**Kick-off: 750 W servo motor with holding brake**

Machine builders who use our drives need an AC servo motor for single axes, some of them vertical. It must hold its load with the power off and know its position when it is switched on again. We plan 20,000 a year on our own lines, and tooling made only for this motor is acceptable.

**Output.** 750 W at 3000 rpm: 2.39 N m continuous and 8.4 N m peak. Top speed is 6000 rpm, at reduced torque.

**Supply.** Our drive gives 200 to 240 V three-phase and can weaken the field. The brake gets 24 V ± 10 % and at most 0.5 A.

**Fit.** The 80 mm square flange has a pilot of 70 h7, 3 mm high, and four holes for M5 on a 90 mm circle. The 19 h6 shaft ends 35 mm ahead of the mounting face, with a 6 mm key and an M5 thread in its end. Behind the mounting face there is 175 mm, and across the motor with its sockets 100 mm. Mass is at most 4.5 kg.

**Shaft load.** 490 N radially, 20 mm ahead of the mounting face, together with 196 N pushing inward. Bearings must last 20,000 hours at rated speed.

**Brake.** At least 2.5 N m in its worst condition, with no more than 1° of play. It holds; the drive does the stopping.

**Position.** A million steps per turn and 50,000 turns, kept without a battery.

**Surroundings.** Air up to 40 °C, with the motor bolted to a bare aluminium plate of about 250 x 250 x 6 mm. IP67 with the plugs fitted, except at the shaft, which may face a gearbox's oil.

**Cables.** Power, brake and encoder cables unplug separately on one side. Earth must connect before power, and the power plug must bear a pull of 100 N.

# The design

The flange, shaft and torque are given, so my freedom lies inside an 80 mm square, 175 mm long. Rated power checks out: 2.39 N m x 314 rad/s = 750 W. The harder demands are heat without a fan, a brake that holds when worn, and an encoder that lives next to both.

**Torque from an 80 mm square**

I choose a permanent-magnet synchronous motor with twelve teeth and ten poles. The rotor is 46 mm across and 45 mm long, which is 75 cm³. The rated torque then asks for 2.39 / (2 x 75 x 10⁻⁶) = 16 kPa of shear at its surface, and the peak for 56 kPa. I judge that reasonable for a potted winding that sheds its heat through the frame.

A segmented core would take more copper, but its bore would depend on twelve joints, and my air gap is only 0.5 mm. I take one-piece laminations, 90 of 0.5 mm, stamped in M400-50A. Each tooth carries 37 turns of 0.71 mm wire, wound by a needle through a 2.6 mm slot opening. Four coils in series make a phase of 0.76 ohm, so at 4.6 A the copper loses 3 x 4.6² x 0.76 = 48 W cold. Mineral-filled epoxy leads that heat to the body. PET liners insulate the slots, and the coil formers are PPS because they touch the hot winding.

The rotor has two rows of ten NdFeB magnets. Twelve teeth and ten poles give 60 cogging steps per turn, 6° apart, so I offset the rows by 3° to let them cancel. At 6000 rpm a 4.5 g magnet pulls outward with 38 N. Ten of them put 60 N of hoop tension into a glass-fibre band of 22.5 x 0.2 mm, or 13 MPa.

**A frame in four lengths**

A die-cast body would need draft. At 1.5° over 76 mm that is 2 mm per side, as much as the whole wall where the bore comes closest to the flats. So the body is a 6063 extrusion, bored and milled. Flange, brake housing and end cover are A380 die castings, turned at their joints, since their naves, ribs, wells and cap cannot be extruded. Four M4 tie screws run from the brake housing to the flange through the corner lobes. The corners are fluted to clear the mounting screws. The core is 0.1 mm larger than the body's bore and is shrunk in.

**Shaft and bearings**

The bearings sit 112.5 mm apart, with the radial load 30.5 mm ahead of the front one. The front bearing carries 490 x 143 / 112.5 = 623 N and the rear 133 N. Bending at the front journal is 490 x 30.5 = 14.9 N m, which gives 19 MPa in 20 mm of C45. The shaft is turned and then ground on its seats.

The front bearing is a 6204, clamped by a stamped retainer. Aluminium outgrows steel by about 0.1 mm between the bearings when hot, so the rear 6202 floats against a wave washer. With both shaft loads the 6204's equivalent load is 0.56 x 623 + 2 x 196 = 740 N. At a rating of 12.7 kN it lasts (12.7 / 0.74)³ = 5,050 million turns, or 28,000 hours at 3000 rpm.

The inward push leaves the shaft through the press fit of the front inner ring, because the collar is on the ring's other side. A fit of 0.01 mm presses with about 27 MPa on the 750 mm² between the ring's rounded corners, and at a friction of 0.12 it holds some 2.4 kN before roughness takes its share. 196 N needs 0.001 mm of fit, which the journal's tolerance must leave.

**A brake that still holds when worn**

Springs must close it and 24 V must open it. With one friction face, 2.5 N m at a friction of 0.25 and a radius of 22.5 mm needs 444 N of worn springs, or 523 N of new ones. The hot coil at 21.6 V pulls an estimated 530 N, so that brake might not open when hot. One disc squeezed on both faces halves the demand.

Six springs of 51 N give 2 x 0.3 x 307 x 0.0225 = 4.1 N m. At a friction of 0.25 and with 15 % of the spring force lost, 2.9 N m remains. The armature moves only 0.1 mm. That gap is the spacers' length less armature and disc, each finished to 0.01 mm. Armature and fixed plate are stamped and ground, the magnet body is turned from mild steel, and the phenolic disc is hot-pressed and faced.

The disc slides on a sintered hub with sixteen teeth. A press fit would put hoop tension into the sintered steel, so the hub slides on and is held by key, circlip and retaining compound. The teeth leave 0.6° of play and the armature's guide holes 0.16°.

**Keeping the encoder clean and unmagnetised**

The brake goes between motor and rear bearing, so the bearing wall stands between its dust and the code disc. Two opposite read heads cancel run-out. For the turns, a gear train would add wearing parts at 6000 rpm. A Wiegand counter lives on the pulses of a ring magnet and needs no supply to count. It dislikes the brake's stray flux, which the steel shaft carries, so the shaft stops 13 mm short of it. An aluminium hub, held by a stainless screw, carries the code disc and the ring magnet beyond the shaft's end.

**Sockets and seals**

The power and brake sockets are PBT, moulded round stamped brass contacts; the encoder socket is bought. Tails on the first two plug into receptacles inside, so no loose lead is soldered at final assembly. Three phase leads run from the power receptacle to a ring board that joins the coils in star. The earth lead ends on a lug on the body. The encoder's four leads have a loop that lets the cover come off. Housing joints have FKM O-rings, and the power socket has a foam gasket. The shaft seal's lip faces outward against gear oil.

**Assembly and service**

The motor is built up on its shaft: rotor, front bearing, flange, then the potted stator. The brake is assembled closed and turned onto the hub's teeth by hand before the rear bearing is pressed on. Housing, encoder, cover and sockets follow. Four screws open the cover for encoder work. If the encoder hub comes off, its zero must be stored again. A potted stator is replaced whole, with its body.

**Check against the brief**

- 2.39 N m continuous: to be tested. I estimate 2.55 N m at 4.6 A with hot magnets, less 0.1 for iron and friction.
- 8.4 N m peak: to be tested. The estimate is 8.5 less 0.1 at 17.2 A, so there is no margin. A longer stack or more drive current must add some.
- 6000 rpm: to be tested. At 0.55 N m/A the back-EMF is 0.55 / √3 x 628 = 200 V between lines, so on a 200 V supply the drive must weaken the field.
- Brake supply: 0.37 A at 24 V and 0.41 A at 26.4 V, below 0.5 A: met. Opening when hot at 21.6 V is to be tested.
- Flange and shaft: 80 mm square, pilot 70 h7 x 3 mm, four 6 mm holes on 90 mm; 19 h6, 35 mm out, with 6 mm key and M5: met.
- Length 155 mm of 175, width 88 mm of 100 over the power socket, mass 3.9 kg of 4.5: met.
- Bearing life: met for fatigue at 28,000 hours against 20,000. Grease life near 120 °C is to be worked out with its maker and tested.
- Brake torque 2.9 N m at worst (2.5 asked) and play about 0.8° (1° allowed): met by calculation, if the compound fills the hub's keyway, whose 0.1 mm would add 0.6°. Wear widens the gap and there is no adjustment, so the brake must not be used for routine stops.
- Position: 23 bits (8.4 million steps) and 65,536 turns, met by the chosen modules. The counter beside an open brake is to be tested.
- 40 °C air: to be tested. I estimate 140 °C in the class F winding, but up to 124 °C at an encoder board whose parts bear 125 °C. This is the weakest spot of the design. Before release the board needs parts for more heat, or the motor less loss. The frame, near 120 °C, also needs a burn warning, which isn't in the model yet.
- IP67 with plugs: to be tested.
- Three cables on one side: met. The earth blades are 1 mm longer and connect first: met.
- 100 N on the power plug: not shown hot. If one latch lug took it all, its 5.6 x 1 mm would see 18 MPa of shear and, pulled at mid-depth, 54 MPa of bending, to be set against PBT's strength near 120 °C. One socket screw has only 2.1 mm of wall to hold in; at about 25 N, or 55 N if only the upper latch pulls, its thread sees some 10 MPa and suffices, but it will not forgive overtightening.
- 20,000 a year: not shown. Line times, above all for needle-winding 240,000 teeth, are to be worked out.

design.py (build123d, millimetres) builds the pieces and their assembly, and ends with product, the parts list, where each made piece names the folder of its shop programs. Its other words: bodies: what moves as one, the first standing still; joins: how the copies of a body hold; joints: a tree, each at 0 in the pose drawn; after: joints that move first; stops: copies that meet at the end of a range; springs: their two ends; cables: drawn only; order: each copy with the way it comes from, and how far; show: about six seconds of the product at work; stands: false if it is held, hung or bolted down; mounted: what a wall, door or bench holds; part_of: the larger machine; in_place: wound, tied or threaded where it sits; yearly: how many are made in a year; spec: the ratings, loads, sizes and flows of such a product; drives: what moves each axis; tools: tool points with their payload. Part 1 of 3:

FILE: design.py
"""AC servo motor, 750 W at 3000 rpm, 80 mm flange, with holding brake and absolute encoder."""
from math import cos, radians, sin, sqrt, tan

from build123d import *


# Pieces on the motor's axis are drawn along Z, rearward, with the sockets toward -X and the label toward +Y.
# A name that ends in _AT is a distance behind the mounting face.

# Frame
FRAME = 80
FLANGE_T, BODY_L, HOUSING_L, COVER_T, COVER_L = 8, 76, 44, 8, 27
HOUSING_AT = FLANGE_T + BODY_L
COVER_AT = HOUSING_AT + HOUSING_L
FLUTE, FLUTE_R, LOBE_R = 27, 5.5, 3.5  # the corners are fluted to clear the mounting screws
LOBE_OUT, LOBE_SIDE = 35.5, 22.3  # a screw's place in a lobe
TIE_HEAD_D, TIE_HEAD_H = 7, 4  # head to ISO 4762 M4
TIE_L, TIE_THREAD, TIE_SHANK_D, TIE_KEY, TIE_KEY_DEPTH = 122, 14, 3.55, 3, 2.2
TIE_WASHER = (4.3, TIE_HEAD_D, 0.8)
DOWEL_D, DOWEL_L, DOWEL_OUT, DOWEL_HOLE, DOWEL_PLACE = 2, 8, 3, (2.1, 3.5), (37.2, 16.5)  # clocks flange and brake housing on the body
BORE_D = 76
SPIGOT_D, SPIGOT_L = BORE_D - 0.05, 4
ORING_D, ORING_CORD = 72, 1.5
GROOVE_D, GROOVE_W, GROOVE_LAND = 73.6, 2, 0.8  # stretches the O-ring by 2 % and squeezes it by a fifth
LEAD_IN = 0.5
STOCK = 0.4  # left on the castings where they are machined
DRAFT, CORE_DRAFT = 1.5, 3
GATE_FLAT = 0.6  # on the rims of brake bobbin and brake socket: room for the gate's vestige
HOUSING_DRAFT = 0.6  # the brake housing narrows rearward
CLEAR = {1.6: 1.8, 2: 2.2, 3: 3.4, 4: 4.5}
PITCH = {1.6: 0.35, 2: 0.4, 3: 0.5, 4: 0.7, 5: 0.8}
SINK_D = {2: 3.8, 3: 6.72}

# Front flange: pilot 70 h7, four holes for M5 on a 90 circle
FLANGE_R = 6
PILOT_D, PILOT_H, DISH_D, DISH_DEPTH = 70, 3, 64, 1
MOUNT_PCD, MOUNT_HOLE = 90, 6
SEAL_D = 26
SEAL_W, SEAL_GRIP, SEAL_STOP_D, SEAL_STOP_T = 4, 0.2, 23, 1
SEAL_AT = DISH_DEPTH - PILOT_H
FRONT_BORE, FRONT_D, FRONT_W, FRONT_RING_D, FRONT_AT = 20, 47, 14, 28.6, 3.5  # bearing 6204
FRONT_CORNER, NIP = 1, 0.3  # the outer ring stands proud of the nave, so the retainer's screws, at 0.6 N m, clamp it with 3 kN
RETAINER_AT = FRONT_AT + FRONT_W
NAVE_AT = RETAINER_AT - NIP
NAVE_D, WELL_D, WELL_AT, RIB_W = 53, 69.5, 2, 2.5  # bearing nave, cored well round it, ribs
RETAINER_D, RETAINER_BORE, RETAINER_T = 65, 41, 2.5
RETAINER_PCD, RETAINER_BOSS_D, RETAINER_THREAD = 55, 7, 7

# Stator: 12 teeth, each needle-wound with 37 turns of 0.71 wire, 0.79 over its grade 2 enamel; four coils in series make a phase of 0.76 ohm.
# With hot magnets it gives 2.55 N m at 4.6 A and 8.5 N m at 17.2 A, of which iron and friction take 0.1.
# At rated load in air at 40 C, on a bare aluminium plate of 250 x 250 x 6, the frame reaches some 120 C and the class F winding 140 C.
TEETH, SHEET, SHEETS, STACK_AT = 12, 0.5, 90, 27
STACK_L = SHEET * SHEETS
STACK_END = STACK_AT + STACK_L
STATOR_STOP, REAR_SEAT = STACK_END - FLANGE_T, BODY_L - SPIGOT_L - LEAD_IN  # shoulders in the body
STATOR_D, STATOR_BORE, STATOR_STOP_D = BORE_D + 0.1, 47, 75  # shrunk into the body, and still 0.03 tight at 100 C
TOOTH_W, TIP_T, SLOT_OPENING, SHOE_R, YOKE_R, SLOT_R = 5.6, 0.8, 2.6, 24.8, 33.5, 0.3
STACKING_NOTCH_R, STACKING_NOTCH_DEPTH, STACKING_NOTCH_ANGLE = 3, 1.1, 184  # three; one clears the tip of a socket screw
LINER_T, LINER_FLAP, LINER_CUFF = 0.25, 2.4, 1  # slot liner, which stands out of both ends of the stack
FORMER_D, FORMER_T, FORMER_PLAY, SADDLE_R = 74.4, 1.2, 0.1, 0.6  # coil former on each end of the stack
CHEEK_T, INNER_CHEEK, OUTER_CHEEK = 1.2, (TOOTH_W - 2 * FORMER_PLAY, 4.8), (8, 6)  # cheeks: width, height
PEG_PCD, PEG_HOLE, PEG_L = 71, 2, 2
COIL_IN, COIL_OUT, COIL_CORE_W = SHOE_R + 0.4, YOKE_R - 0.4, TOOTH_W + 2 * LINER_T
COIL_BUILD, NEEDLE_LANE = (2.45, 4.55), 2.4  # at the inner and the outer cheek: the wire fills 65 % of it
WIRE_D, COIL_END_R, COIL_END_SIDE, COIL_END_H = 0.71, 28.8, 3.3, 8
RING_D, RING_BORE, BOARD_T, RING_HOLE = 74.6, 49, 1.6, 1.1
RING_AT = STACK_END + OUTER_CHEEK[1]
FEED_R, FEED_ANGLES = 32.2, (195, 225, 255)  # pads of U, V and W, each over a slot
POTTING_BORE, POTTING_HEAD, POTTING_LID = 48, 6.4, (69.4, 1.2)  # the lid covers the ring's solder joints: diameter, thickness
LEAD_WAY_R, LEAD_WAY_W = 36.2, 3  # the phase leads' way round the coils, and its width at a pad

# Rotor: 10 poles in two rows, 0.5 air gap
POLES, SKEW = 10, 3
CORE_D, CORE_BORE, CORE_RIB_W, CORE_RIB_H = 40, 22, 1, 0.6
CORE_KEY_W, CORE_KEY_H = 4, 1.2
MAGNET_T, MAGNET_EDGE, MAGNET_ARC, BOND_LINE, BAND_T = 2.8, 1.1, 32.6, 0.03, 0.2
BALANCE_D, BALANCE_T = 44, 4

# Brake: 24 V, 0.37 A; six springs of 51 N on two faces at a radius of 22.5 hold 4.1 N m at a friction of 0.3,
# and 2.9 N m at 0.25 when they have lost 15 % to tolerance, heat and age. Teeth and guides leave 0.8 degrees of backlash.
# The air gap is the spacers' length less armature and disc, each finished within 0.01.
BRAKE_D, BRAKE_BORE, BRAKE_L, BRAKE_FLOOR = 68, 22, 22, 33  # the floor lies so far inside the housing
BRAKE_GAP, ARMATURE_T, DISC_T, PLATE_T = 0.1, 4.8, 4, 3.8
POLE_AT = HOUSING_AT + BRAKE_FLOOR - BRAKE_L
ARMATURE_AT = POLE_AT - BRAKE_GAP - ARMATURE_T
DISC_AT = ARMATURE_AT - DISC_T
PLATE_AT = DISC_AT - PLATE_T
BRAKE_PLAY, BRAKE_PILOT_L, BRAKE_PCD, BRAKE_THREAD = 0.05, 11, 59, 9
SPRING_ANGLE, SPACER_ANGLE, BRAKE_SCREW_ANGLE = 15, 45, 105
COIL_ROOM_IN, COIL_ROOM_OUT, COIL_ROOM_DEPTH = 32, 50, 15
SPOOL_WALL, SPOOL_PLAY, SPOOL_L, SPOOL_R = 0.9, 0.1, 14.5, 0.5
LEAD_NOTCH_W, LEAD_NOTCH_R, LEAD_NOTCH_DEPTH = 7, 26, 12
SPRING_D, SPRING_WIRE, SPRING_COILS, SPRING_FREE, POCKET_D, POCKET_DEPTH = 6, 1, 11, 23, 6.5, 16
SPRING_L = POCKET_DEPTH + BRAKE_GAP
SPACER_D, SPACER_BORE, SPACER_THREAD = 6, 3.2, 9
SPACER_L = BRAKE_GAP + ARMATURE_T + DISC_T
PLATE_D, PLATE_BORE, SCALLOP_R, GUIDE_HOLE = 67.5, 36, 6, SPACER_D + 0.03
DISC_D, LINING_BORE, LINING_STEP = 52, 38, 0.5
DISC_BOSS_D, DISC_BOSS_L = PLATE_BORE - 0.6, 3  # lengthens the disc's teeth, and centres it in the fixed plate
HUB_TEETH, HUB_ROOT_D, HUB_TIP_D, HUB_ROOT_W, HUB_TIP_W, HUB_PLAY = 16, 27.5, 31, 3.4, 2, 0.07
TOOTH_LEAD_IN = 0.8  # on the teeth of hub and disc
HUB_BORE, HUB_L, HUB_AT = 19, 9.5, 78.5
CLIP_AT = HUB_AT + HUB_L
CLIP_T, CLIP_BACK, CLIP_LUG, CLIP_GRIP, CLIP_GROOVE_D, CLIP_GROOVE_W, CLIP_LAND = 1.2, 2.5, 3.9, 0.2, 18, 1.3, 2  # DIN 471
HUB_KEY_W, HUB_KEY_L, HUB_KEY_DEPTH = 4, 8, 2.5  # DIN 6885 A

# Brake housing, from its front face
CHAMBER_D, CHAMBER_SEAT_L, WALL_T = 70.4, 4, 4.5
REAR_BORE, REAR_D, REAR_W, REAR_RING_D, REAR_AT = 15, 35, 11, 21.4, 117.5  # bearing 6202
REAR_CORNER = 0.6
CREEP_RING, CREEP_GROOVE_D, CREEP_GROOVE_Z = (REAR_D, 1.5), 37.6, 35  # an O-ring keeps the floating outer ring from creeping
WAVE_D, WAVE_BORE, WAVE_T, WAVE_ROOM, WAVE_PRELOAD = 34, 28, 0.4, 1.5, 0.2
REAR_FLOOR = REAR_AT + REAR_W + WAVE_ROOM - HOUSING_AT
NOTCH_OUT, NOTCH_SIDE, NOTCH_R, NOTCH_DEPTH = 31.7, 17.7, 5.6, 5  # room for a tie screw's head and washer
SPOT_FACE_D, COVER_THREAD = 7.2, 11
TIE_CORE = (3.9, (HOUSING_L - NOTCH_DEPTH + STOCK) / 2)  # cores in the lobes: diameter, depth
LOBE_CORE, THREAD_CORE = (6, HOUSING_L - COVER_THREAD + STOCK), (2.8, COVER_THREAD + STOCK)
BOSS_D, BOSS_END, BOSS_BORE = 40.5, 51, 22

# End cover, from its front face
COVER_INSET = 0.4  # meets the narrow end of the brake housing
COVER_ROOM = SPIGOT_L + 0.2
CAP_D, CAP_R, CAP_WALL = 48, 3, 2
PAD_OUT, PAD_W, PAD_END, PAD_FACE = 25, 16, 23, 14  # carries the encoder socket
NUT_SEAT_OUT, NUT_SEAT_W, NUT_SEAT_R, NUT_SEAT_END = 20.8, 8.4, 4, 22.5  # flat inside the cap for the socket's nut
GULLY_W, GULLY_DEPTH = 13, 2.3  # clears the encoder plug

# Encoder: optical, absolute over 65536 turns without a battery; all its parts bear 125 C.
# Two opposite read heads are averaged, which cancels the disc's run-out and the rear bearing's play.
CARRIER_AT = HOUSING_AT + BOSS_END
CARRIER_D, CARRIER_H, CARRIER_WALL, CARRIER_PILOT_L, SHROUD_BORE = 39, 9.5, 1.5, 2, 27.6
CARRIER_PCD, POST_D, DUST_GAP = 32.4, 5.2, 0.3
BOARD_AT, BOARD_FLAT = CARRIER_AT + CARRIER_H, 15.5
BOARD_PIN_D, BOARD_PIN_H, BOARD_PIN_HOLE, BOARD_PIN_POST_D = 1.5, 1.4, 1.55, 3.4  # two pins of the carrier locate the board
# The steel shaft carries the brake's stray flux, so it ends well short of the turn counter; the hub and its A4 screw are non-magnetic.
CODE_HUB_AT, CODE_HUB_L, CODE_HUB_WEB, CODE_FLANGE_D, CODE_FLANGE_T = 129.5, 12.5, 9, 17, 1.2
CODE_D, CODE_BORE, CODE_T, CODE_PLAY = 26, 12, 1, 0.05  # the play is room to true the disc by its track
SENSOR, SENSOR_R = (5, 5, 0.9), 10.5
COUNTER, COUNTER_MAGNET = (17, 7, 5.5), (6, 10, 1.5)  # Wiegand turn counter over the axis, and the ring magnet that powers it
HEADER, HEADER_R, LOOP_H = (6, 6, 2.9), 12.5, 3.5  # board connector and the loop of its leads

# Shaft: 19 h6 with a key to DIN 6885 A and M5 in its end
SHAFT_D, SHAFT_OUT, SHOULDER_AT = 19, 35, -PILOT_H - 1  # a square shoulder stops the driven hub short of pilot and seal
SHAFT_THREAD, CENTRE_CHAMFER = 12, 0.3
KEY_W, KEY_L, KEY_DEPTH, KEY_AT, KEY_ANGLE = 6, 24, 3.5, -20, 2
KEY_GRIP = 0.03  # key seats are P9
COLLAR_D, WAIST_D, NECK_D, STUB_D, STUB_L, STUB_THREAD = 25, 18.5, 12, 8, 4, 8
SHAFT_END = CODE_HUB_AT + CODE_HUB_L - CODE_HUB_WEB  # the encoder hub is clamped on this face
CORE_SEAT_AT = STACK_AT - BALANCE_T
WAIST_AT = CLIP_AT + CLIP_GROOVE_W + CLIP_LAND
SHAFT_STEPS = {  # diameter, from, to; the seats carry their interference or play
    "output": (SHAFT_D, -SHAFT_OUT, SHOULDER_AT),
    "front journal": (FRONT_BORE + 0.01, SHOULDER_AT, RETAINER_AT),
    "collar": (COLLAR_D, RETAINER_AT, CORE_SEAT_AT),
    "core seat": (CORE_BORE + 0.04, CORE_SEAT_AT, HUB_AT),
    "hub seat": (HUB_BORE - 0.02, HUB_AT, WAIST_AT),
    "waist": (WAIST_D, WAIST_AT, REAR_AT),
    "rear journal": (REAR_BORE + 0.01, REAR_AT, SHAFT_END - STUB_L),
    "stub": (STUB_D - 0.02, SHAFT_END - STUB_L, SHAFT_END),
}

# Sockets are drawn with Z out of the frame's side, X rearward and Y up.
POWER_AT, POWER_DROP = 71, 12.5
POWER_BASE, POWER_BASE_R, POWER_SHROUD, POWER_MOUTH = (19.4, 26, 3.5), 2, (14.6, 14.6, 8), (5.8, 12)
POWER_RIDGE = (8, 11.4, 5.8)  # width, upper end, height
LATCH_W, LATCH_OUT, LATCH_Z, LATCH_RAMP = 5.6, 1, 4.8, 30  # a lug on the ridge and one under the shroud, for the plug's latches
POWER_SCREW_X, POWER_SCREW_Y = 7.3, 9.8
LOWER_SCREW_Y, POWER_THREAD = -10.7, 3.5
CONTACT_Y, CONTACT_PITCH, CONTACT_T = -1, 3, 0.6
BLADE_W, BLADE_X, BLADE_TOP, EARTH_TOP = 4, 3.3, 6.8, 7.8  # earth makes first and breaks last
MOUTH_FLOOR, TRENCH_W, TRENCH_DEPTH = 3.3, 1.5, 0.6  # trenches between the poles give 3.2 of creepage at the least
BAR_Z, BAR_H, TAB_W, TAIL_L = 1.4, 1.1, 1.5, 4.2  # the tails are tabs 1.5 x 0.6
TAIL_X = BLADE_X + (BLADE_W - TAB_W) / 2
SLEEVE_W, SLEEVE_H = 3, 0.6  # round the root of each tail
RECEPTACLE, RECEPTACLE_R, RECEPTACLE_Z, RECEPTACLE_LIP = (4.5, 13.4, 4.8), 2.2, -0.4, (1, 5)  # on the stator's leads; fills the window
BARRIER_H, BARRIER_PLAY = 1.3, 0.15  # the receptacle's walls round the sleeves give 2.6 of creepage to the frame at the least
GASKET_T, GASKET_LAND, GASKET_ROOM = 1.5, 1.7, 1  # foam, squeezed by a third
GASKET_OPENING = [(2, -9.7), (7, -6.9), (7, 5.8)]  # corners of its rear half
BAY, BAY_Y, BAY_R, WINDOW_DEPTH = (8.4, 14.3, 1.8), -2.55, 3.2, 11  # bay for the earth lug
EARTH_X, EARTH_Y, LUG_D, LUG_T, LUG_L, LUG_ANGLE = -0.9, -6.5, 5.6, 0.5, 5.5, 100
LOCK_WASHER = (3.2, 6, 0.4)  # DIN 6798 A
BRAKE_SOCKET_AT, SEAT_OUT, SEAT_PLAY = 107.5, 39.4, 0.3
SOCKET_PLATE, SOCKET_PLATE_R, SOCKET_HOLE_X, SOCKET_HOLE_Y = (13, 22, 1.5), 2.3, 4.2, 8.2
TOWER, TOWER_R, TOWER_WALL = (7.4, 9.6, 7.6), 1, 1.2
TOWER_FOOT, TOWER_FOOT_R, TOWER_FLOOR, LEAD_HOLE = (9.4, 11.6, 1.2), 2.2, 1.8, 6
FOOT_RING_D, FOOT_RING_CORD, FOOT_RING_ROOM = 6, 1.5, 1.2  # O-ring under the brake and the encoder socket
SOCKET_THREAD = 4
PIN_PITCH, PIN_TOP, PIN_TAIL, PIN_EARS = 3, 6, 10.4, (-0.3, 0.9)
STEM, STEM_R = (3.4, 5.4, 6), 1.5  # carries the tails through the housing's wall
BRAKE_RECEPTACLE, BRAKE_RECEPTACLE_Z = (5, 6.8, 7), -6.4  # on the brake coil's leads, in the magnet body's notch
ENCODER_SOCKET_AT, SHELL_FLANGE, SHELL = 145, (10, 14, 1.5), (6.6, 8.6, 7.5)
SHELL_NECK_D, SHELL_NECK_L, SHELL_PITCH, SHELL_HOLE, SHELL_GROOVE_D = 6, 6.5, 0.5, 6.2, 9.5
NUT_FLATS, NUT_H = 8, 2
PAD_LEDGE = SHELL_FLANGE[0] / 2 + 0.1  # keeps the encoder socket from turning
LABEL, LABEL_AT = (37, 23, 0.1), 46.5


def polar(radius, angle):
    return radius * cos(radians(angle)), radius * sin(radians(angle))


def turned(point, angle):
    """A point, with whatever follows its x and y, turned about the origin."""
    c, s = polar(1, angle)
    return (point[0] * c - point[1] * s, point[0] * s + point[1] * c, *point[2:])


def round_pattern(points, count, start=0):
    return [turned(point, start + 360 * k / count) for k in range(count) for point in points]


def bolt_circle(diameter, count, start=0):
    return round_pattern([(diameter / 2, 0)], count, start)


MOUNT_HOLES = bolt_circle(MOUNT_PCD, 4, 45)
TIE_SCREWS = round_pattern([(LOBE_OUT, -LOBE_SIDE)], 4)
COVER_SCREWS = round_pattern([(LOBE_OUT, LOBE_SIDE)], 4)
RETAINER_SCREWS = bolt_circle(RETAINER_PCD, 3)
SPRINGS = bolt_circle(BRAKE_PCD, 6, SPRING_ANGLE)
SPACERS = bolt_circle(BRAKE_PCD, 3, SPACER_ANGLE)
BRAKE_SCREWS = bolt_circle(BRAKE_PCD, 3, BRAKE_SCREW_ANGLE)
CARRIER_SCREWS = bolt_circle(CARRIER_PCD, 3)
BOARD_PINS = [polar(CARRIER_PCD / 2, angle) for angle in (60, -60)]
READ_HEADS = bolt_circle(2 * SENSOR_R, 2, 90)
PEGS = bolt_circle(PEG_PCD, 3)
COIL_ENDS = [(COIL_END_R, -COIL_END_SIDE), (COIL_END_R, COIL_END_SIDE)]
FEED_PADS = [polar(FEED_R, angle) for angle in FEED_ANGLES]
UPPER_SCREWS, LOWER_SCREWS = ([(-POWER_SCREW_X, y), (POWER_SCREW_X, y)] for y in (POWER_SCREW_Y, LOWER_SCREW_Y))
POWER_SCREWS = UPPER_SCREWS + LOWER_SCREWS
CONTACT_ROWS = [CONTACT_Y + (1.5 - k) * CONTACT_PITCH for k in range(4)]  # earth, U, W, V
WINDOW = (TAIL_X, CONTACT_Y)
SOCKET_SCREWS = round_pattern([(-SOCKET_HOLE_X, SOCKET_HOLE_Y)], 2)
PLUG_SCREWS = round_pattern([(SOCKET_HOLE_X, SOCKET_HOLE_Y)], 2)  # left free for the brake cable's plug
PIN_ROWS = [PIN_PITCH / 2, -PIN_PITCH / 2]


def level(z):
    return Plane.XY.offset(z)


def side_plane(out, along, drop=0):
    """A socket's plane on a piece of the frame."""
    return Plane((-out, -drop, along), x_dir=(0, 0, 1), z_dir=(-1, 0, 0))


def outline(corners, plane=Plane.XY):
    """A sketch through corners (x, y) or (x, y, radius)."""
    twice_area = sum(a[0] * b[1] - a[1] * b[0] for a, b in zip(corners, [*corners[1:], corners[0]]))
    with BuildSketch(plane) as sketch:
        Polygon(*[corner[:2] for corner in corners[::1 if twice_area > 0 else -1]], align=None)
        for radius in sorted({corner[2] for corner in corners if len(corner) > 2}):
            places = [Vector(corner[:2]) for corner in corners if corner[2:] == (radius,)]
            fillet([v for v in sketch.vertices() if any((Vector(v) - p).length < 1e-4 for p in places)], radius)
    return sketch.sketch


def half_section(corners):
    """A sketch through corners (radius, z), to revolve about Z."""
    return outline(corners, Plane.XZ)


def ring_section(bore, outside, start, end):
    return half_section([(bore / 2, start), (outside / 2, start), (outside / 2, end), (bore / 2, end)])


def discs(diameter, places=((0, 0),), plane=Plane.XY):
    with BuildSketch(plane) as sketch:
        with Locations(*places):
            Circle(diameter / 2)
    return sketch.sketch


def oblongs(width, height, radius=0, places=((0, 0),), plane=Plane.XY):
    with BuildSketch(plane) as sketch:
        with Locations(*places):
            if radius:
                RectangleRounded(width, height, radius)
            else:
                Rectangle(width, height)
    return sketch.sketch


def lean(height, angle=CORE_DRAFT):
    return height * tan(radians(angle))


def boss_section(diameter, floor, end):
    """A cast boss on the axis, with its draft and its root radius."""
    root = diameter / 2 + lean(end - floor, 2)
    return half_section([(0, floor - 1), (root + 2, floor - 1), (root + 2, floor), (root, floor, 1.5), (diameter / 2, end), (0, end)])


def rims(part, diameter):
    """A part's circular edges of one diameter, front first."""
    circles = part.edges().filter_by(GeomType.CIRCLE)
    return circles.filter_by(lambda edge: abs(2 * edge.radius - diameter) < 1e-4).sort_by(Axis.Z)


def frame_corners(inset=0):
    """The fluted square of body, brake housing and cover."""
    flat, flute = FRAME / 2 - inset, FLUTE - inset
    return round_pattern([(flat, flute, LOBE_R - inset), (flute, flute, FLUTE_R + inset), (flute, flat, LOBE_R - inset)], 4)


def spigot_profile(face, way):
    """From a joint face along its spigot, over the O-ring's groove, to the lead-in."""
    r, groove = SPIGOT_D / 2, GROOVE_D / 2
    points = [(r, 0), (r, GROOVE_LAND), (groove, GROOVE_LAND), (groove, GROOVE_LAND + GROOVE_W),
              (r, GROOVE_LAND + GROOVE_W), (r, SPIGOT_L - LEAD_IN), (r - LEAD_IN, SPIGOT_L)]
    return [(radius, face + way * z) for radius, z in points]


def hub_corners(play=0):
    """The teeth of the brake hub, or with play those of the friction disc."""
    root, tip = HUB_ROOT_D / 2 + play, HUB_TIP_D / 2 + play
    foot, top = HUB_ROOT_W / 2 + 0.7 * play, HUB_TIP_W / 2 + 0.7 * play
    hollow, crest = max(0.6 - play, 0.3), 0.6 + play
    return round_pattern([(root, -foot, hollow), (tip, -top, crest), (tip, top, crest), (root, foot, hollow)], HUB_TEETH)


def shaft_profile(stock=0, ground=()):
    """The shaft's outside from tip to stub, with a lead-in on each step but the shoulder, and stock on those still to be ground."""
    steps = [(step[0] + 2 * stock * (step in ground), *step[1:]) for step in SHAFT_STEPS.values()]
    radii = [0, *(step[0] / 2 for step in steps), 0]
    points = []
    for (_, start, end), before, r, after in zip(steps, radii, radii[1:], radii[2:]):
        rise, fall = 0 if start == SHOULDER_AT else min(LEAD_IN, r - before), min(LEAD_IN, r - after)
        points += [(r - rise, start), (r, start + rise)] if rise > 0 else [(r, start)]
        points += [(r, end - fall), (r - fall, end)] if fall > 0 else [(r, end)]
    return [p for p, last in zip(points, [(0, 0), *points]) if abs(p[0] - last[0]) + abs(p[1] - last[1]) > 0.02]


# What the lathe leaves inside each piece, as (radius, z), from the open end inward
FLANGE_BORE = [(FRONT_D / 2 + LEAD_IN, NAVE_AT), (FRONT_D / 2, NAVE_AT - LEAD_IN), (FRONT_D / 2, FRONT_AT),
               (RETAINER_BORE / 2, FRONT_AT), (RETAINER_BORE / 2 - LEAD_IN, SEAL_AT + SEAL_W + SEAL_STOP_T),
               (SEAL_STOP_D / 2, SEAL_AT + SEAL_W + SEAL_STOP_T)]
SEAL_BORE = [(SEAL_D / 2 + LEAD_IN, SEAL_AT), (SEAL_D / 2, SEAL_AT + LEAD_IN), (SEAL_D / 2, SEAL_AT + SEAL_W),
             (SEAL_STOP_D / 2, SEAL_AT + SEAL_W)]
HOUSING_BORE = [(BRAKE_D / 2 + 0.3, BRAKE_FLOOR - CHAMBER_SEAT_L), (BRAKE_D / 2, BRAKE_FLOOR - CHAMBER_SEAT_L + LEAD_IN),
                (BRAKE_D / 2, BRAKE_FLOOR), (REAR_D / 2 + LEAD_IN, BRAKE_FLOOR), (REAR_D / 2, BRAKE_FLOOR + LEAD_IN),
                (REAR_D / 2, REAR_FLOOR), (BOSS_BORE / 2, REAR_FLOOR), (BOSS_BORE / 2, BOSS_END)]
MOUTH = [(BORE_D / 2 + 0.45, 0), (BORE_D / 2, 1.2)]  # leads an O-ring in at 20 degrees


# ---- Frame

def flange_casting():
    nave_end, rim_end = NAVE_AT + STOCK, FLANGE_T + SPIGOT_L + STOCK
    stop = SEAL_AT + SEAL_W
    with BuildPart() as casting:
        extrude(oblongs(FRAME, FRAME, FLANGE_R, plane=level(-STOCK)), FLANGE_T + 2 * STOCK, taper=1)
        extrude(discs(PILOT_D + 2 * STOCK, plane=level(-STOCK)), -PILOT_H, taper=DRAFT)
        extrude(discs(SPIGOT_D + 2 * STOCK, plane=level(FLANGE_T + STOCK)), SPIGOT_L, taper=DRAFT)
        # Dished front and cored well
        revolve(half_section([(0, SEAL_AT), (DISH_D / 2 - 0.2, SEAL_AT, 0.8), (DISH_D / 2, -PILOT_H - STOCK), (0, -PILOT_H - STOCK)]),
                Axis.Z, mode=Mode.SUBTRACT)
        revolve(half_section([(0, WELL_AT), (WELL_D / 2 - lean(rim_end - WELL_AT), WELL_AT, 1.5), (WELL_D / 2, rim_end), (0, rim_end)]),
                Axis.Z, mode=Mode.SUBTRACT)
        # Bearing nave with its ribs and screw bosses
        revolve(boss_section(NAVE_D, WELL_AT, nave_end), Axis.Z)
        with BuildSketch(level(WELL_AT)):
            with PolarLocations((NAVE_D + WELL_D) / 4, 6, 30):
                Rectangle((WELL_D - NAVE_D) / 2 + 2, RIB_W + 0.5)
        extrude(amount=FLANGE_T - WELL_AT, taper=CORE_DRAFT)
        fillet(casting.edges(Select.NEW), 0.8)
        extrude(discs(RETAINER_BOSS_D + 1, RETAINER_SCREWS, level(WELL_AT)), nave_end - WELL_AT, taper=2)
        fillet([e for e in casting.edges(Select.NEW) if e.center().Z < nave_end - 1], 0.8)
        # Cored seats of bearing and seal
        seat, seal, hole = FRONT_D / 2 - 0.3, SEAL_D / 2 - STOCK, SEAL_STOP_D / 2 - STOCK
        revolve(half_section([(0, nave_end), (seat, nave_end), (seat - lean(FRONT_W, 2), FRONT_AT + 0.3, 0.8),
                              *[(r - STOCK, z + 0.3) for r, z in FLANGE_BORE[-3:]],
                              (hole - 0.2, stop - STOCK), (seal - lean(SEAL_W, 5), stop - STOCK), (seal, SEAL_AT), (0, SEAL_AT)]),
                Axis.Z, mode=Mode.SUBTRACT)
    return casting.part


def make_front_flange():
    rim_end, clear_of_bosses = FLANGE_T + SPIGOT_L, WELL_D / 2 - 1
    with BuildPart() as flange:
        add(flange_casting())
        # Turned faces
        revolve(half_section([
            (SEAL_BORE[0][0], -PILOT_H), (PILOT_D / 2 - LEAD_IN, -PILOT_H), (PILOT_D / 2, LEAD_IN - PILOT_H), (PILOT_D / 2, 0),
            (FRAME, 0), (FRAME, FLANGE_T), *spigot_profile(FLANGE_T, 1), (clear_of_bosses, rim_end), (clear_of_bosses, NAVE_AT),
            *FLANGE_BORE, *SEAL_BORE[::-1]]), Axis.Z, mode=Mode.INTERSECT)
        extrude(discs(MOUNT_HOLE, MOUNT_HOLES), FLANGE_T, mode=Mode.SUBTRACT)
        extrude(discs(4, TIE_SCREWS), FLANGE_T, mode=Mode.SUBTRACT)
        extrude(discs(3, RETAINER_SCREWS, level(NAVE_AT)), -RETAINER_THREAD, mode=Mode.SUBTRACT)
        extrude(discs(DOWEL_HOLE[0], [DOWEL_PLACE], level(FLANGE_T)), -DOWEL_HOLE[1], mode=Mode.SUBTRACT)
    return flange.part


POWER_SEAT = side_plane(FRAME / 2, POWER_AT - FLANGE_T, POWER_DROP)


def make_stator_body():
    with BuildPart() as body:
        extrude(outline(frame_corners()), BODY_L)
        extrude(discs(CLEAR[4], TIE_SCREWS), BODY_L, mode=Mode.SUBTRACT)
        # Bore, with a shoulder for the stator
        revolve(half_section([(0, 0), *MOUTH, (BORE_D / 2, STATOR_STOP), (STATOR_STOP_D / 2, STATOR_STOP), (STATOR_STOP_D / 2, REAR_SEAT),
                              (BORE_D / 2, REAR_SEAT), *[(r, BODY_L - z) for r, z in MOUTH[::-1]], (0, BODY_L)]), Axis.Z, mode=Mode.SUBTRACT)
        for face, way in ((0, 1), (BODY_L, -1)):
            extrude(discs(DOWEL_D, [DOWEL_PLACE], level(face)), way * (DOWEL_L - DOWEL_OUT), mode=Mode.SUBTRACT)
        # Bay, window and threads under the power socket; the upper threads take the whole wall
        extrude(oblongs(*BAY[:2], BAY_R, [(0, BAY_Y)], POWER_SEAT), -BAY[2], mode=Mode.SUBTRACT)
        extrude(oblongs(*RECEPTACLE[:2], RECEPTACLE_R, [WINDOW], POWER_SEAT), -WINDOW_DEPTH, mode=Mode.SUBTRACT)
        extrude(discs(1.6, POWER_SCREWS, POWER_SEAT), -POWER_THREAD, mode=Mode.SUBTRACT)
        extrude(discs(3, [(EARTH_X, EARTH_Y)], POWER_SEAT), -WINDOW_DEPTH, mode=Mode.SUBTRACT)
    return body.part


def housing_casting():
    mouth, rim_end, boss_end = -SPIGOT_L - STOCK, HOUSING_L + SPIGOT_L + STOCK, BOSS_END + STOCK
    back, seat_at, floor = BRAKE_FLOOR + WALL_T, BRAKE_FLOOR - CHAMBER_SEAT_L, BRAKE_FLOOR - STOCK
    with BuildPart() as casting:
        extrude(outline(frame_corners(), level(-STOCK)), HOUSING_L + 2 * STOCK, taper=HOUSING_DRAFT)
        # Notches for the tie screws' heads
        notch = [(NOTCH_OUT, -NOTCH_SIDE, NOTCH_R), (NOTCH_OUT, -FRAME / 2), (FRAME, -FRAME / 2), (FRAME, -NOTCH_SIDE)]
        for angle in range(0, 360, 90):
            extrude(outline([turned(corner, angle) for corner in notch], level(HOUSING_L + STOCK)), -NOTCH_DEPTH - STOCK,
                    taper=DRAFT, mode=Mode.SUBTRACT)
        extrude(discs(SPIGOT_D + 2 * STOCK, plane=level(-STOCK)), -SPIGOT_L, taper=DRAFT)
        extrude(discs(SPIGOT_D + 1.7 * STOCK, plane=level(HOUSING_L + STOCK)), SPIGOT_L, taper=1)
        # Cores that thin the lobes
        extrude(discs(TIE_CORE[0], TIE_SCREWS, level(-STOCK)), TIE_CORE[1], taper=2, mode=Mode.SUBTRACT)
        extrude(discs(TIE_CORE[0], TIE_SCREWS, level(HOUSING_L - NOTCH_DEPTH)), -TIE_CORE[1], taper=2, mode=Mode.SUBTRACT)
        extrude(discs(LOBE_CORE[0], COVER_SCREWS, level(-STOCK)), LOBE_CORE[1], taper=1.6, mode=Mode.SUBTRACT)
        extrude(discs(THREAD_CORE[0], COVER_SCREWS, level(HOUSING_L + STOCK)), -THREAD_CORE[1], taper=2, mode=Mode.SUBTRACT)
        # Rear well, with the bearing boss and its ribs
        revolve(half_section([(0, back), (WELL_D / 2 - lean(rim_end - back), back, 0.8), (WELL_D / 2, rim_end), (0, rim_end)]),
                Axis.Z, mode=Mode.SUBTRACT)
        revolve(boss_section(BOSS_D, back, boss_end), Axis.Z)
        with BuildSketch(level(back)):
            with PolarLocations((BOSS_D + WELL_D) / 4, 6, SPRING_ANGLE):
                Rectangle((WELL_D - BOSS_D) / 2 + 2, RIB_W + 0.5)
        extrude(amount=HOUSING_L - back, taper=CORE_DRAFT)
        fillet(casting.edges(Select.NEW), 0.8)
        # Brake chamber and cored bearing seat
        brake, bearing, hole = BRAKE_D / 2 - 0.3, REAR_D / 2 - 0.3, BOSS_BORE / 2 - 0.3
        revolve(half_section([
            (0, mouth), (CHAMBER_D / 2, mouth), (CHAMBER_D / 2 - lean(seat_at - mouth, DRAFT), seat_at), (brake, seat_at + LEAD_IN),
            (brake - lean(CHAMBER_SEAT_L), floor, 0.8), (bearing, floor), (bearing - lean(REAR_FLOOR - BRAKE_FLOOR, 2), REAR_FLOOR - STOCK, 0.8),
            (hole, REAR_FLOOR - STOCK), (hole - lean(BOSS_END - REAR_FLOOR, 5), boss_end), (0, boss_end)]), Axis.Z, mode=Mode.SUBTRACT)
    return casting.part


BRAKE_SEAT = side_plane(SEAT_OUT, BRAKE_SOCKET_AT - HOUSING_AT)


def make_brake_housing():
    rim_end, over_well = HOUSING_L + SPIGOT_L, WELL_D / 2 - 1
    with BuildPart() as housing:
        add(housing_casting())
        # Turned faces
        revolve(half_section([
            (HOUSING_BORE[0][0], -SPIGOT_L), *spigot_profile(0, -1)[::-1], (FRAME, 0), (FRAME, HOUSING_L), *spigot_profile(HOUSING_L, 1),
            (over_well, rim_end), (over_well, BOSS_END), *HOUSING_BORE[::-1]]), Axis.Z, mode=Mode.INTERSECT)
        revolve(ring_section(REAR_BORE, CREEP_GROOVE_D, CREEP_GROOVE_Z, CREEP_GROOVE_Z + GROOVE_W), Axis.Z, mode=Mode.SUBTRACT)
        extrude(discs(DOWEL_HOLE[0], [DOWEL_PLACE]), DOWEL_HOLE[1], mode=Mode.SUBTRACT)
        extrude(discs(CLEAR[4], TIE_SCREWS), HOUSING_L, mode=Mode.SUBTRACT)
        extrude(discs(SPOT_FACE_D, TIE_SCREWS, level(HOUSING_L)), -NOTCH_DEPTH, mode=Mode.SUBTRACT)
        extrude(discs(CLEAR[4], BRAKE_SCREWS, level(BRAKE_FLOOR)), WALL_T, mode=Mode.SUBTRACT)
        extrude(discs(4, COVER_SCREWS, level(HOUSING_L)), -COVER_THREAD, mode=Mode.SUBTRACT)
        extrude(discs(2, CARRIER_SCREWS, level(BOSS_END)), REAR_FLOOR - BOSS_END, mode=Mode.SUBTRACT)
        # Seat of the brake socket
        extrude(oblongs(SOCKET_PLATE[0] + 2 * SEAT_PLAY, SOCKET_PLATE[1] + 2 * SEAT_PLAY, SOCKET_PLATE_R + SEAT_PLAY, plane=BRAKE_SEAT), 1,
                mode=Mode.SUBTRACT)
        extrude(oblongs(*TOWER_FOOT[:2], TOWER_FOOT_R, plane=BRAKE_SEAT), -TOWER_FOOT[2], mode=Mode.SUBTRACT)
        extrude(discs(FOOT_RING_D + 2 * FOOT_RING_CORD, plane=BRAKE_SEAT), -TOWER_FOOT[2] - FOOT_RING_ROOM, mode=Mode.SUBTRACT)
        extrude(discs(LEAD_HOLE, plane=BRAKE_SEAT), -8, mode=Mode.SUBTRACT)
        extrude(discs(2, SOCKET_SCREWS + PLUG_SCREWS, BRAKE_SEAT), -SOCKET_THREAD, mode=Mode.SUBTRACT)
    return housing.part


def cover_casting():
    cap, room, gully = CAP_D / 2, BORE_D / 2 - 0.3, COVER_T - GULLY_DEPTH
    top = cap - lean(COVER_L - COVER_T, 2)
    with BuildPart() as casting:
        extrude(outline(frame_corners(COVER_INSET), level(-STOCK)), COVER_T + STOCK, taper=1)
        fillet(casting.edges().group_by(Axis.Z)[-1], 0.5)
        extrude(oblongs(FRAME / 2, GULLY_W, places=[(-cap - FRAME / 4, 0)], plane=level(COVER_T)), -GULLY_DEPTH, taper=10, mode=Mode.SUBTRACT)
        # Cap, and the pad for the encoder socket
        revolve(half_section([(0, gully), (cap + 1, gully), (cap + 1, COVER_T), (cap, COVER_T, 0.8), (top, COVER_L, CAP_R), (0, COVER_L)]), Axis.Z)
        reach = PAD_OUT + STOCK + lean(PAD_END - gully, 1)
        extrude(oblongs(reach, PAD_W, 1, [(-reach / 2, 0)], level(gully)), PAD_END - gully, taper=1)
        # Inside
        revolve(half_section([(0, -STOCK), (room, -STOCK), (room - lean(COVER_ROOM, 4), COVER_ROOM, 0.8),
                              (cap - CAP_WALL + 0.1, COVER_ROOM, 1), (top - CAP_WALL, COVER_L - CAP_WALL, 1.5), (0, COVER_L - CAP_WALL)]),
                Axis.Z, mode=Mode.SUBTRACT)
        # Land for the socket's nut
        land, back, end = 0.2 - NUT_SEAT_OUT, CAP_WALL - cap - 0.3, COVER_L - CAP_WALL + 0.3
        extrude(outline([(land, COVER_ROOM), (land + lean(end - COVER_ROOM, DRAFT), end), (back + 1.5, end), (back, PAD_END), (back - 1.5, COVER_ROOM)], Plane.XZ),
                PAD_W / 2 - 0.5, both=True)
    return casting.part


ENCODER_SEAT = side_plane(PAD_OUT, ENCODER_SOCKET_AT - COVER_AT)


def make_end_cover():
    with BuildPart() as cover:
        add(cover_casting())
        # Turned joint face and bore
        revolve(half_section([(0, -1), (FRAME, -1), (FRAME, 0), *MOUTH, (BORE_D / 2, COVER_ROOM), (0, COVER_ROOM)]), Axis.Z, mode=Mode.SUBTRACT)
        extrude(discs(CLEAR[4], COVER_SCREWS), COVER_T, mode=Mode.SUBTRACT)
        # Seat of the encoder socket
        extrude(oblongs(PAD_FACE, 2 * PAD_W, places=[(PAD_FACE / 2 - PAD_LEDGE, 0)], plane=ENCODER_SEAT), 2, mode=Mode.SUBTRACT)
        extrude(discs(SHELL_HOLE, plane=ENCODER_SEAT), -SHELL_NECK_L, mode=Mode.SUBTRACT)
        extrude(discs(SHELL_GROOVE_D, plane=ENCODER_SEAT), -FOOT_RING_ROOM, mode=Mode.SUBTRACT)
        with BuildSketch():
            with Locations((NUT_SEAT_R - NUT_SEAT_OUT, 0)):
                SlotCenterToCenter(NUT_SEAT_W, 2 * NUT_SEAT_R, rotation=90)
        extrude(amount=NUT_SEAT_END, mode=Mode.SUBTRACT)
    return cover.part


def make_bearing_retainer():
    with BuildPart() as retainer:
        revolve(ring_section(RETAINER_BORE, RETAINER_D, 0, RETAINER_T), Axis.Z)
        with Locations(level(RETAINER_T)), Locations(*RETAINER_SCREWS):
            CounterSinkHole(CLEAR[3] / 2, SINK_D[3] / 2, counter_sink_angle=90)
    return retainer.part


def make_rating_label():
    with BuildPart() as label:
        extrude(oblongs(*LABEL[:2], 1), LABEL[2])
    return label.part


# ---- Stator

def slot_corners():
    """One slot, about X, from inside the bore round to it again."""
    half_pitch, mouth = 180 / TEETH, SLOT_OPENING / 2
    side = [(STATOR_BORE / 2 - 1, mouth), (STATOR_BORE / 2 + TIP_T, mouth, SLOT_R),
            turned((SHOE_R, -TOOTH_W / 2, SLOT_R), half_pitch), turned((YOKE_R, -TOOTH_W / 2, SLOT_R), half_pitch)]
    return [*side, (YOKE_R / cos(radians(half_pitch)), 0, SLOT_R), *[(x, -y, *r) for x, y, *r in side[::-1]]]


def make_stator_lamination():
    with BuildPart() as lamination:
        with BuildSketch():
            Circle(STATOR_D / 2)
            Circle(STATOR_BORE / 2, mode=Mode.SUBTRACT)
            with PolarLocations(STATOR_D / 2 + STACKING_NOTCH_R - STACKING_NOTCH_DEPTH, 3, STACKING_NOTCH_ANGLE):
                Circle(STACKING_NOTCH_R, mode=Mode.SUBTRACT)
            with Locations(*PEGS):
                Circle(PEG_HOLE / 2, mode=Mode.SUBTRACT)
            slot = outline(slot_corners())
            with PolarLocations(0, TEETH, 180 / TEETH):
                add(slot, mode=Mode.SUBTRACT)
        extrude(amount=SHEET)
    return lamination.part


def liner_corners(inset):
    """One face of a slot's liner, about X, from flap to flap."""
    half_pitch, radius, flank = 180 / TEETH, 2 * LINER_T - inset, -TOOTH_W / 2 - inset
    side = [turned(corner, half_pitch) for corner in (
        (SHOE_R + inset, -TOOTH_W / 2 - LINER_FLAP), (SHOE_R + inset, flank, radius), (YOKE_R - inset, flank, radius))]
    return [*side, ((YOKE_R - inset) / cos(radians(half_pitch)), 0, radius), *[(x, -y, *r) for x, y, *r in side[::-1]]]


def make_slot_liner():
    with BuildPart() as liner:
        extrude(outline([*liner_corners(0), *liner_corners(LINER_T)[::-1]]), STACK_L / 2 + LINER_CUFF, both=True)
    return liner.part


def make_coil_former():
    """Lies on an end of the stack, at z = 0, and carries the coils' heads."""
    inner, outer, half = COIL_IN - CHEEK_T, YOKE_R + FORMER_PLAY, INNER_CHEEK[0] / 2
    with BuildPart() as saddle:
        extrude(outline([(-half, 0), (half, 0), (half, FORMER_T, SADDLE_R), (-half, FORMER_T, SADDLE_R)], Plane.YZ.offset(inner + CHEEK_T / 2)),
                outer - inner)
        for start, (width, height) in ((inner, INNER_CHEEK), (outer, OUTER_CHEEK)):
            extrude(oblongs(CHEEK_T, width, places=[(start + CHEEK_T / 2, 0)]), height, taper=1)
    with BuildPart() as former:
        with BuildSketch():
            Circle(FORMER_D / 2)
            RegularPolygon(outer, TEETH, major_radius=False, rotation=180 / TEETH, mode=Mode.SUBTRACT)
        extrude(amount=FORMER_T)
        with PolarLocations(0, TEETH):
            add(saddle.part)
        extrude(discs(PEG_HOLE - 2 * FORMER_PLAY, PEGS), -PEG_L, taper=3)
    return former.part


def coil_sections():
    """A coil's outside at its two cheeks; it thickens outward with the slot."""
    return [oblongs(COIL_CORE_W + 2 * build, STACK_L + 2 * (FORMER_T + build), SADDLE_R + build, plane=Plane.YZ.offset(radius))
            for radius, build in zip((COIL_IN, COIL_OUT), COIL_BUILD)]


def make_stator_coil():
    """The winding of one tooth, about the middle of the stack, with its two ends."""
    with BuildPart() as coil:
        loft(coil_sections(), ruled=True)
        extrude(oblongs(COIL_CORE_W, STACK_L + 2 * FORMER_T, SADDLE_R, plane=Plane.YZ), YOKE_R, mode=Mode.SUBTRACT)
        extrude(discs(WIRE_D, COIL_ENDS, level(STACK_L / 2 + COIL_END_H)), -OUTER_CHEEK[1])
    return coil.part


def wound_tooth():
    """The room that a coil and its cheeks take."""
    with BuildPart() as room:
        loft(coil_sections(), ruled=True)
        for start, way, (width, height) in ((COIL_IN, -1, INNER_CHEEK), (COIL_OUT, 1, OUTER_CHEEK)):
            extrude(oblongs(width, STACK_L + 2 * height, plane=Plane.YZ.offset(start)), way * (YOKE_R + FORMER_PLAY + CHEEK_T - COIL_OUT))
        extrude(discs(WIRE_D, COIL_ENDS), STACK_L / 2 + COIL_END_H)
    return room.part


def make_potting():
    """Epoxy round the coils' heads, through the slots and over the connection ring; it leads their heat to the body."""
    tooth, half = wound_tooth(), STACK_L / 2
    former, ring, seat = half + FORMER_T, half + OUTER_CHEEK[1], side_plane(FRAME / 2, POWER_AT - STACK_AT - half, POWER_DROP)
    with BuildPart() as potting:
        revolve(ring_section(POTTING_BORE, BORE_D, -half - POTTING_HEAD, -former), Axis.Z)
        revolve(ring_section(POTTING_BORE, STATOR_STOP_D, former, ring), Axis.Z)
        # It runs round the receptacle and the phase leads, whose room is drawn as one open channel
        extrude(oblongs(*RECEPTACLE[:2], RECEPTACLE_R, [WINDOW], seat), RECEPTACLE_Z - RECEPTACLE[2], mode=Mode.SUBTRACT)
        way = ring_section(2 * YOKE_R, BORE_D, former, ring).rotate(Axis.Z, FEED_ANGLES[0])
        revolve(way, Axis.Z, FEED_ANGLES[-1] - FEED_ANGLES[0], mode=Mode.SUBTRACT)
        with BuildSketch(level(ring)):
            for angle in FEED_ANGLES:
                SlotCenterPoint(polar(LEAD_WAY_R, angle), polar(FEED_R, angle), LEAD_WAY_W)
        extrude(amount=former + 0.5 - ring, mode=Mode.SUBTRACT)
        # Plugs keep the threads of the socket's screws free, and leave room for their tips
        extrude(discs(CLEAR[1.6], UPPER_SCREWS, seat), -POWER_THREAD, mode=Mode.SUBTRACT)
        # Lid over the ring, and the needle's lanes
        revolve(ring_section(POTTING_BORE, RING_BORE, ring, ring + BOARD_T), Axis.Z)
        revolve(ring_section(POTTING_BORE, POTTING_LID[0], ring + BOARD_T, ring + BOARD_T + POTTING_LID[1]), Axis.Z)
        with BuildSketch():
            with PolarLocations((COIL_IN + COIL_OUT) / 2 + 1, TEETH, 180 / TEETH):
                Rectangle(COIL_OUT - COIL_IN - 1, NEEDLE_LANE + 1)
        extrude(amount=former, both=True)
        with PolarLocations(0, TEETH):
            add(tooth, mode=Mode.SUBTRACT)
    return potting.part


def make_connection_ring():
    with BuildPart() as ring:
        revolve(ring_section(RING_BORE, RING_D, 0, BOARD_T), Axis.Z)
        extrude(discs(RING_HOLE, round_pattern(COIL_ENDS, TEETH) + FEED_PADS), BOARD_T, mode=Mode.SUBTRACT)
    return ring.part


# ---- Rotor

KEYWAYS = [  # width, length, middle, height of the floor over the axis
    (KEY_W - KEY_GRIP, KEY_L, KEY_AT, SHAFT_D / 2 - KEY_DEPTH),
    (CORE_KEY_W, HUB_AT + CORE_KEY_W - CORE_SEAT_AT - 1, (HUB_AT + CORE_KEY_W + CORE_SEAT_AT + 1) / 2, CORE_BORE / 2 - CORE_KEY_H - 0.2),
    (HUB_KEY_W - KEY_GRIP, HUB_KEY_L, HUB_AT + HUB_L / 2, HUB_BORE / 2 - HUB_KEY_DEPTH),
]


def keyway_plane(middle, floor):
    return Plane((0, floor, middle), x_dir=(0, 0, 1), z_dir=(0, 1, 0))


def make_shaft():
    with BuildPart() as shaft:
        revolve(half_section([(0, -SHAFT_OUT), *shaft_profile(), (0, SHAFT_END)]), Axis.Z)
        for width, length, middle, floor in KEYWAYS:
            with BuildSketch(keyway_plane(middle, floor)):
                SlotOverall(length, width)
            extrude(amount=KEY_W, mode=Mode.SUBTRACT)
        revolve(ring_section(CLIP_GROOVE_D, CORE_BORE, CLIP_AT, CLIP_AT + CLIP_GROOVE_W), Axis.Z, mode=Mode.SUBTRACT)
        extrude(discs(5, plane=level(-SHAFT_OUT)), SHAFT_THREAD, mode=Mode.SUBTRACT)
        extrude(discs(3, plane=level(SHAFT_END)), -STUB_THREAD, mode=Mode.SUBTRACT)
        # Centres for turning and grinding
        chamfer([rims(shaft, 5)[0], rims(shaft, 3)[-1]], CENTRE_CHAMFER)
    return shaft.part

def make_rotor_lamination():
    """The poles stand half the skew off the key, so the rear stack is the front one turned over."""
    with BuildPart() as lamination:
        with BuildSketch():
            Circle(CORE_D / 2)
            with PolarLocations(CORE_D / 2, POLES, 90 + SKEW / 2):
                RectangleRounded(2 * CORE_RIB_H, CORE_RIB_W, 0.25)
            Circle(CORE_BORE / 2, mode=Mode.SUBTRACT)
            with Locations((0, CORE_BORE / 2)):
                RectangleRounded(CORE_KEY_W - 0.1, 2 * CORE_KEY_H, 0.3)
        extrude(amount=SHEET)
    return lamination.part


def make_magnet():
    seat, edge, half = CORE_D / 2 + BOND_LINE, CORE_D / 2 + MAGNET_EDGE, MAGNET_ARC / 2
    with BuildPart() as magnet:
        with BuildSketch():
            with BuildLine():
                ThreePointArc(polar(edge, -half), (CORE_D / 2 + MAGNET_T, 0), polar(edge, half))
                Line(polar(edge, half), polar(seat, half))
                ThreePointArc(polar(seat, half), (seat, 0), polar(seat, -half))
                Line(polar(seat, -half), polar(edge, -half))
            make_face()
        extrude(amount=STACK_L / 2, dir=(0, 0, 1))
    return magnet.part


def plain_ring(bore, outside, length, edge=0):
    with BuildPart() as ring:
        revolve(ring_section(bore, outside, 0, length), Axis.Z)
        if edge:
            chamfer(ring.edges().filter_by(GeomType.CIRCLE), edge)
    return ring.part


def make_magnet_band():
    return plain_ring(CORE_D + 2 * MAGNET_T, CORE_D + 2 * (MAGNET_T + BAND_T), STACK_L)


def make_balance_ring():
    with BuildPart() as ring:
        revolve(ring_section(CORE_BORE, BALANCE_D, 0, BALANCE_T), Axis.Z)
        chamfer(rims(ring, CORE_BORE), LEAD_IN)
    return ring.part


def parallel_key(width, length):
    with BuildPart() as key:
        with BuildSketch():
            SlotOverall(length, width)
        extrude(amount=width)
        chamfer(key.edges().filter_by(Plane.XY), 0.3)
    return key.part


def make_output_key():
    return parallel_key(KEY_W, KEY_L)


def make_hub_key():
    return parallel_key(HUB_KEY_W, HUB_KEY_L)


def make_circlip():
    """Drawn a little closer than the groove that it grips."""
    bore, lug = (CLIP_GROOVE_D - CLIP_GRIP) / 2, CLIP_LUG / 2
    eyes = [polar(bore + lug, 270 + side * 14) for side in (1, -1)]
    with BuildPart() as clip:
        with BuildSketch():
            with Locations((0, CLIP_BACK / 4)):
                Circle(bore + 0.75 * CLIP_BACK)
            with Locations(*eyes):
                Circle(lug - 0.1)
                Circle(1, mode=Mode.SUBTRACT)
            Circle(bore, mode=Mode.SUBTRACT)
            with Locations((0, -bore)):
                Rectangle(2, 2 * CLIP_LUG, mode=Mode.SUBTRACT)
        extrude(amount=CLIP_T)
    return clip.part


def bearing_ring(bore, outside, width, seat, corner):
    with BuildPart() as ring:
        revolve(ring_section(bore, outside, 0, width), Axis.Z)
        fillet(rims(ring, seat), corner)
    return ring.part


def make_wave_spring():
    """Three waves, drawn a little higher than their room."""
    rise, middle, steps = WAVE_ROOM + WAVE_PRELOAD - WAVE_T, (WAVE_D + WAVE_BORE) / 4, 12
    with BuildPart() as spring:
        for start in (0, 120, 240):
            angles = [start + 120 * k / steps for k in range(steps + 1)]
            loft([oblongs((WAVE_D - WAVE_BORE) / 2, WAVE_T, places=[(middle, WAVE_ROOM / 2 + rise / 2 * sin(radians(3 * angle)))],
                          plane=Plane.XZ.rotated((0, 0, angle))) for angle in angles])
    return spring.part


def make_oil_seal():
    """Its lip faces outward, against the driven gear's oil. Drawn free: rim and lip are squeezed as it goes in."""
    outer, lip = (SEAL_D + SEAL_GRIP) / 2, (FRONT_BORE - SEAL_GRIP) / 2
    with BuildPart() as seal:
        revolve(half_section([(lip + 0.5, SEAL_W), (outer - 0.4, SEAL_W), (outer, SEAL_W - 0.4), (outer, 0), (outer - 1, 0), (outer - 1, SEAL_W - 1.2),
                              (lip + 1.2, SEAL_W - 1.2), (lip + 0.7, 0.6), (lip, 0.8), (lip, 1.3)]), Axis.Z)
    return seal.part


def make_o_ring(bore, cord):
    with BuildPart() as ring:
        Torus((bore + cord) / 2, cord / 2)
    return ring.part


# ---- Brake

def make_magnet_body():
    """The pole face lies at z = 0."""
    with BuildPart() as body:
        revolve(ring_section(BRAKE_BORE, PLATE_D, 0, BRAKE_L), Axis.Z)
        revolve(ring_section(BRAKE_BORE, BRAKE_D - BRAKE_PLAY, BRAKE_L - BRAKE_PILOT_L, BRAKE_L), Axis.Z)
        chamfer([rims(body, PLATE_D)[0], rims(body, BRAKE_D - BRAKE_PLAY)[-1]], LEAD_IN)
        revolve(ring_section(COIL_ROOM_IN, COIL_ROOM_OUT, 0, COIL_ROOM_DEPTH), Axis.Z, mode=Mode.SUBTRACT)
        extrude(discs(POCKET_D, SPRINGS), POCKET_DEPTH, mode=Mode.SUBTRACT)
        extrude(discs(3, SPACERS), SPACER_THREAD, mode=Mode.SUBTRACT)
        extrude(discs(4, BRAKE_SCREWS, level(BRAKE_L)), -BRAKE_THREAD, mode=Mode.SUBTRACT)
        # Notch for the coil's leads and their receptacle
        with BuildSketch(level(BRAKE_L)):
            SlotCenterPoint((-BRAKE_D / 2, 0), (-LEAD_NOTCH_R, 0), LEAD_NOTCH_W)
        extrude(amount=-LEAD_NOTCH_DEPTH, mode=Mode.SUBTRACT)
    return body.part


def make_brake_bobbin():
    bore, rim, middle = COIL_ROOM_IN / 2 + SPOOL_PLAY, COIL_ROOM_OUT / 2 - SPOOL_PLAY, SPOOL_L / 2
    mouth, barrel = bore + lean(middle, 0.6), bore + SPOOL_WALL
    cheek = [(mouth, 0, SPOOL_R + SPOOL_WALL), (rim, 0), (rim, SPOOL_WALL - 0.1), (barrel, SPOOL_WALL + 0.1, SPOOL_R)]
    with BuildPart() as bobbin:
        revolve(half_section([(bore, middle), *cheek, *[(r, SPOOL_L - z, *radius) for r, z, *radius in cheek[::-1]]]), Axis.Z)
        # Both cheeks have the gate's flat, so it fits either way up
        split(bisect_by=Plane.YZ.offset(rim - GATE_FLAT), keep=Keep.BOTTOM)
    return bobbin.part


BRAKE_COIL_D = COIL_ROOM_OUT - 1.4


def make_brake_coil():
    barrel_d = COIL_ROOM_IN + 2 * (SPOOL_PLAY + SPOOL_WALL)
    with BuildPart() as coil:
        revolve(ring_section(barrel_d, BRAKE_COIL_D, SPOOL_WALL + 0.1, SPOOL_L - SPOOL_WALL - 0.1), Axis.Z)
        fillet(rims(coil, barrel_d), SPOOL_R)
    return coil.part


def make_brake_spring():
    return plain_ring(SPRING_D - 2 * SPRING_WIRE, SPRING_D, SPRING_L)


def make_brake_spacer():
    with BuildPart() as spacer:
        revolve(ring_section(SPACER_BORE, SPACER_D - BRAKE_PLAY, 0, SPACER_L), Axis.Z)
        chamfer(rims(spacer, SPACER_D - BRAKE_PLAY), 0.3)
    return spacer.part


def make_armature():
    """Its three reamed holes slide on the spacers, which take the braking torque."""
    with BuildPart() as armature:
        revolve(ring_section(BRAKE_BORE, PLATE_D, 0, ARMATURE_T), Axis.Z)
        extrude(discs(GUIDE_HOLE, SPACERS), ARMATURE_T, mode=Mode.SUBTRACT)
    return armature.part


def make_friction_disc(stock=0):
    lining, rim, boss = LINING_BORE / 2, DISC_D / 2, DISC_BOSS_D / 2
    face = [(lining - LINING_STEP, LINING_STEP), (lining, -stock), (rim - 0.2, -stock), (rim, LINING_STEP)]
    front = [(0, -DISC_BOSS_L), (boss - lean(DISC_BOSS_L, DRAFT), -DISC_BOSS_L), (boss, LINING_STEP)]
    with BuildPart() as disc:
        revolve(half_section([*front, *face, *[(r, DISC_T - z) for r, z in face[::-1]], (0, DISC_T - LINING_STEP)]), Axis.Z)
        extrude(outline(hub_corners(HUB_PLAY)), DISC_T, both=True, mode=Mode.SUBTRACT)
        # Lead-in on the crests and flanks of its teeth
        loft([outline(hub_corners(HUB_PLAY + LEAD_IN), level(-DISC_BOSS_L)), outline(hub_corners(HUB_PLAY), level(TOOTH_LEAD_IN - DISC_BOSS_L))],
             ruled=True, mode=Mode.SUBTRACT)
    return disc.part


def make_fixed_plate():
    """The friction face lies at z = 0; the scallops clock it in the drilling jig."""
    with BuildPart() as plate:
        with BuildSketch() as blank:
            Circle(PLATE_D / 2)
            with PolarLocations(PLATE_D / 2, 3, 60):
                Circle(SCALLOP_R, mode=Mode.SUBTRACT)
            fillet([v for v in blank.vertices() if Vector(v).length > PLATE_D / 2 - 0.1 and abs(v.Y) > 0.1], 2)
            Circle(PLATE_BORE / 2, mode=Mode.SUBTRACT)
        extrude(amount=PLATE_T)
        with Locations(level(PLATE_T)), PolarLocations(BRAKE_PCD / 2, 3):
            CounterSinkHole(CLEAR[3] / 2, SINK_D[3] / 2, counter_sink_angle=90)
    return plate.part


def make_brake_hub(bore=HUB_BORE):
    keyway_top = HUB_BORE / 2 - HUB_KEY_DEPTH + HUB_KEY_W + 0.3
    with BuildPart() as hub:
        extrude(outline(hub_corners()), HUB_L)
        # Lead-in on the teeth, ending in a flat for the punch
        tip = HUB_TIP_D / 2 - 0.2
        end = [(0, 0), (tip - TOOTH_LEAD_IN, 0), (tip, TOOTH_LEAD_IN), (HUB_TIP_D, TOOTH_LEAD_IN)]
        revolve(half_section([*end, *[(r, HUB_L - z) for r, z in end[::-1]]]), Axis.Z, mode=Mode.INTERSECT)
        mouth = [(0, 0), (HUB_BORE / 2 + LEAD_IN, 0), (HUB_BORE / 2 + 0.1, LEAD_IN), (bore / 2, LEAD_IN)]
        revolve(half_section([*mouth, *[(r, HUB_L - z) for r, z in mouth[::-1]]]), Axis.Z, mode=Mode.SUBTRACT)
        extrude(oblongs(HUB_KEY_W + 0.1, keyway_top, 0.3, [(0, keyway_top / 2)]), HUB_L, mode=Mode.SUBTRACT)
    return hub.part
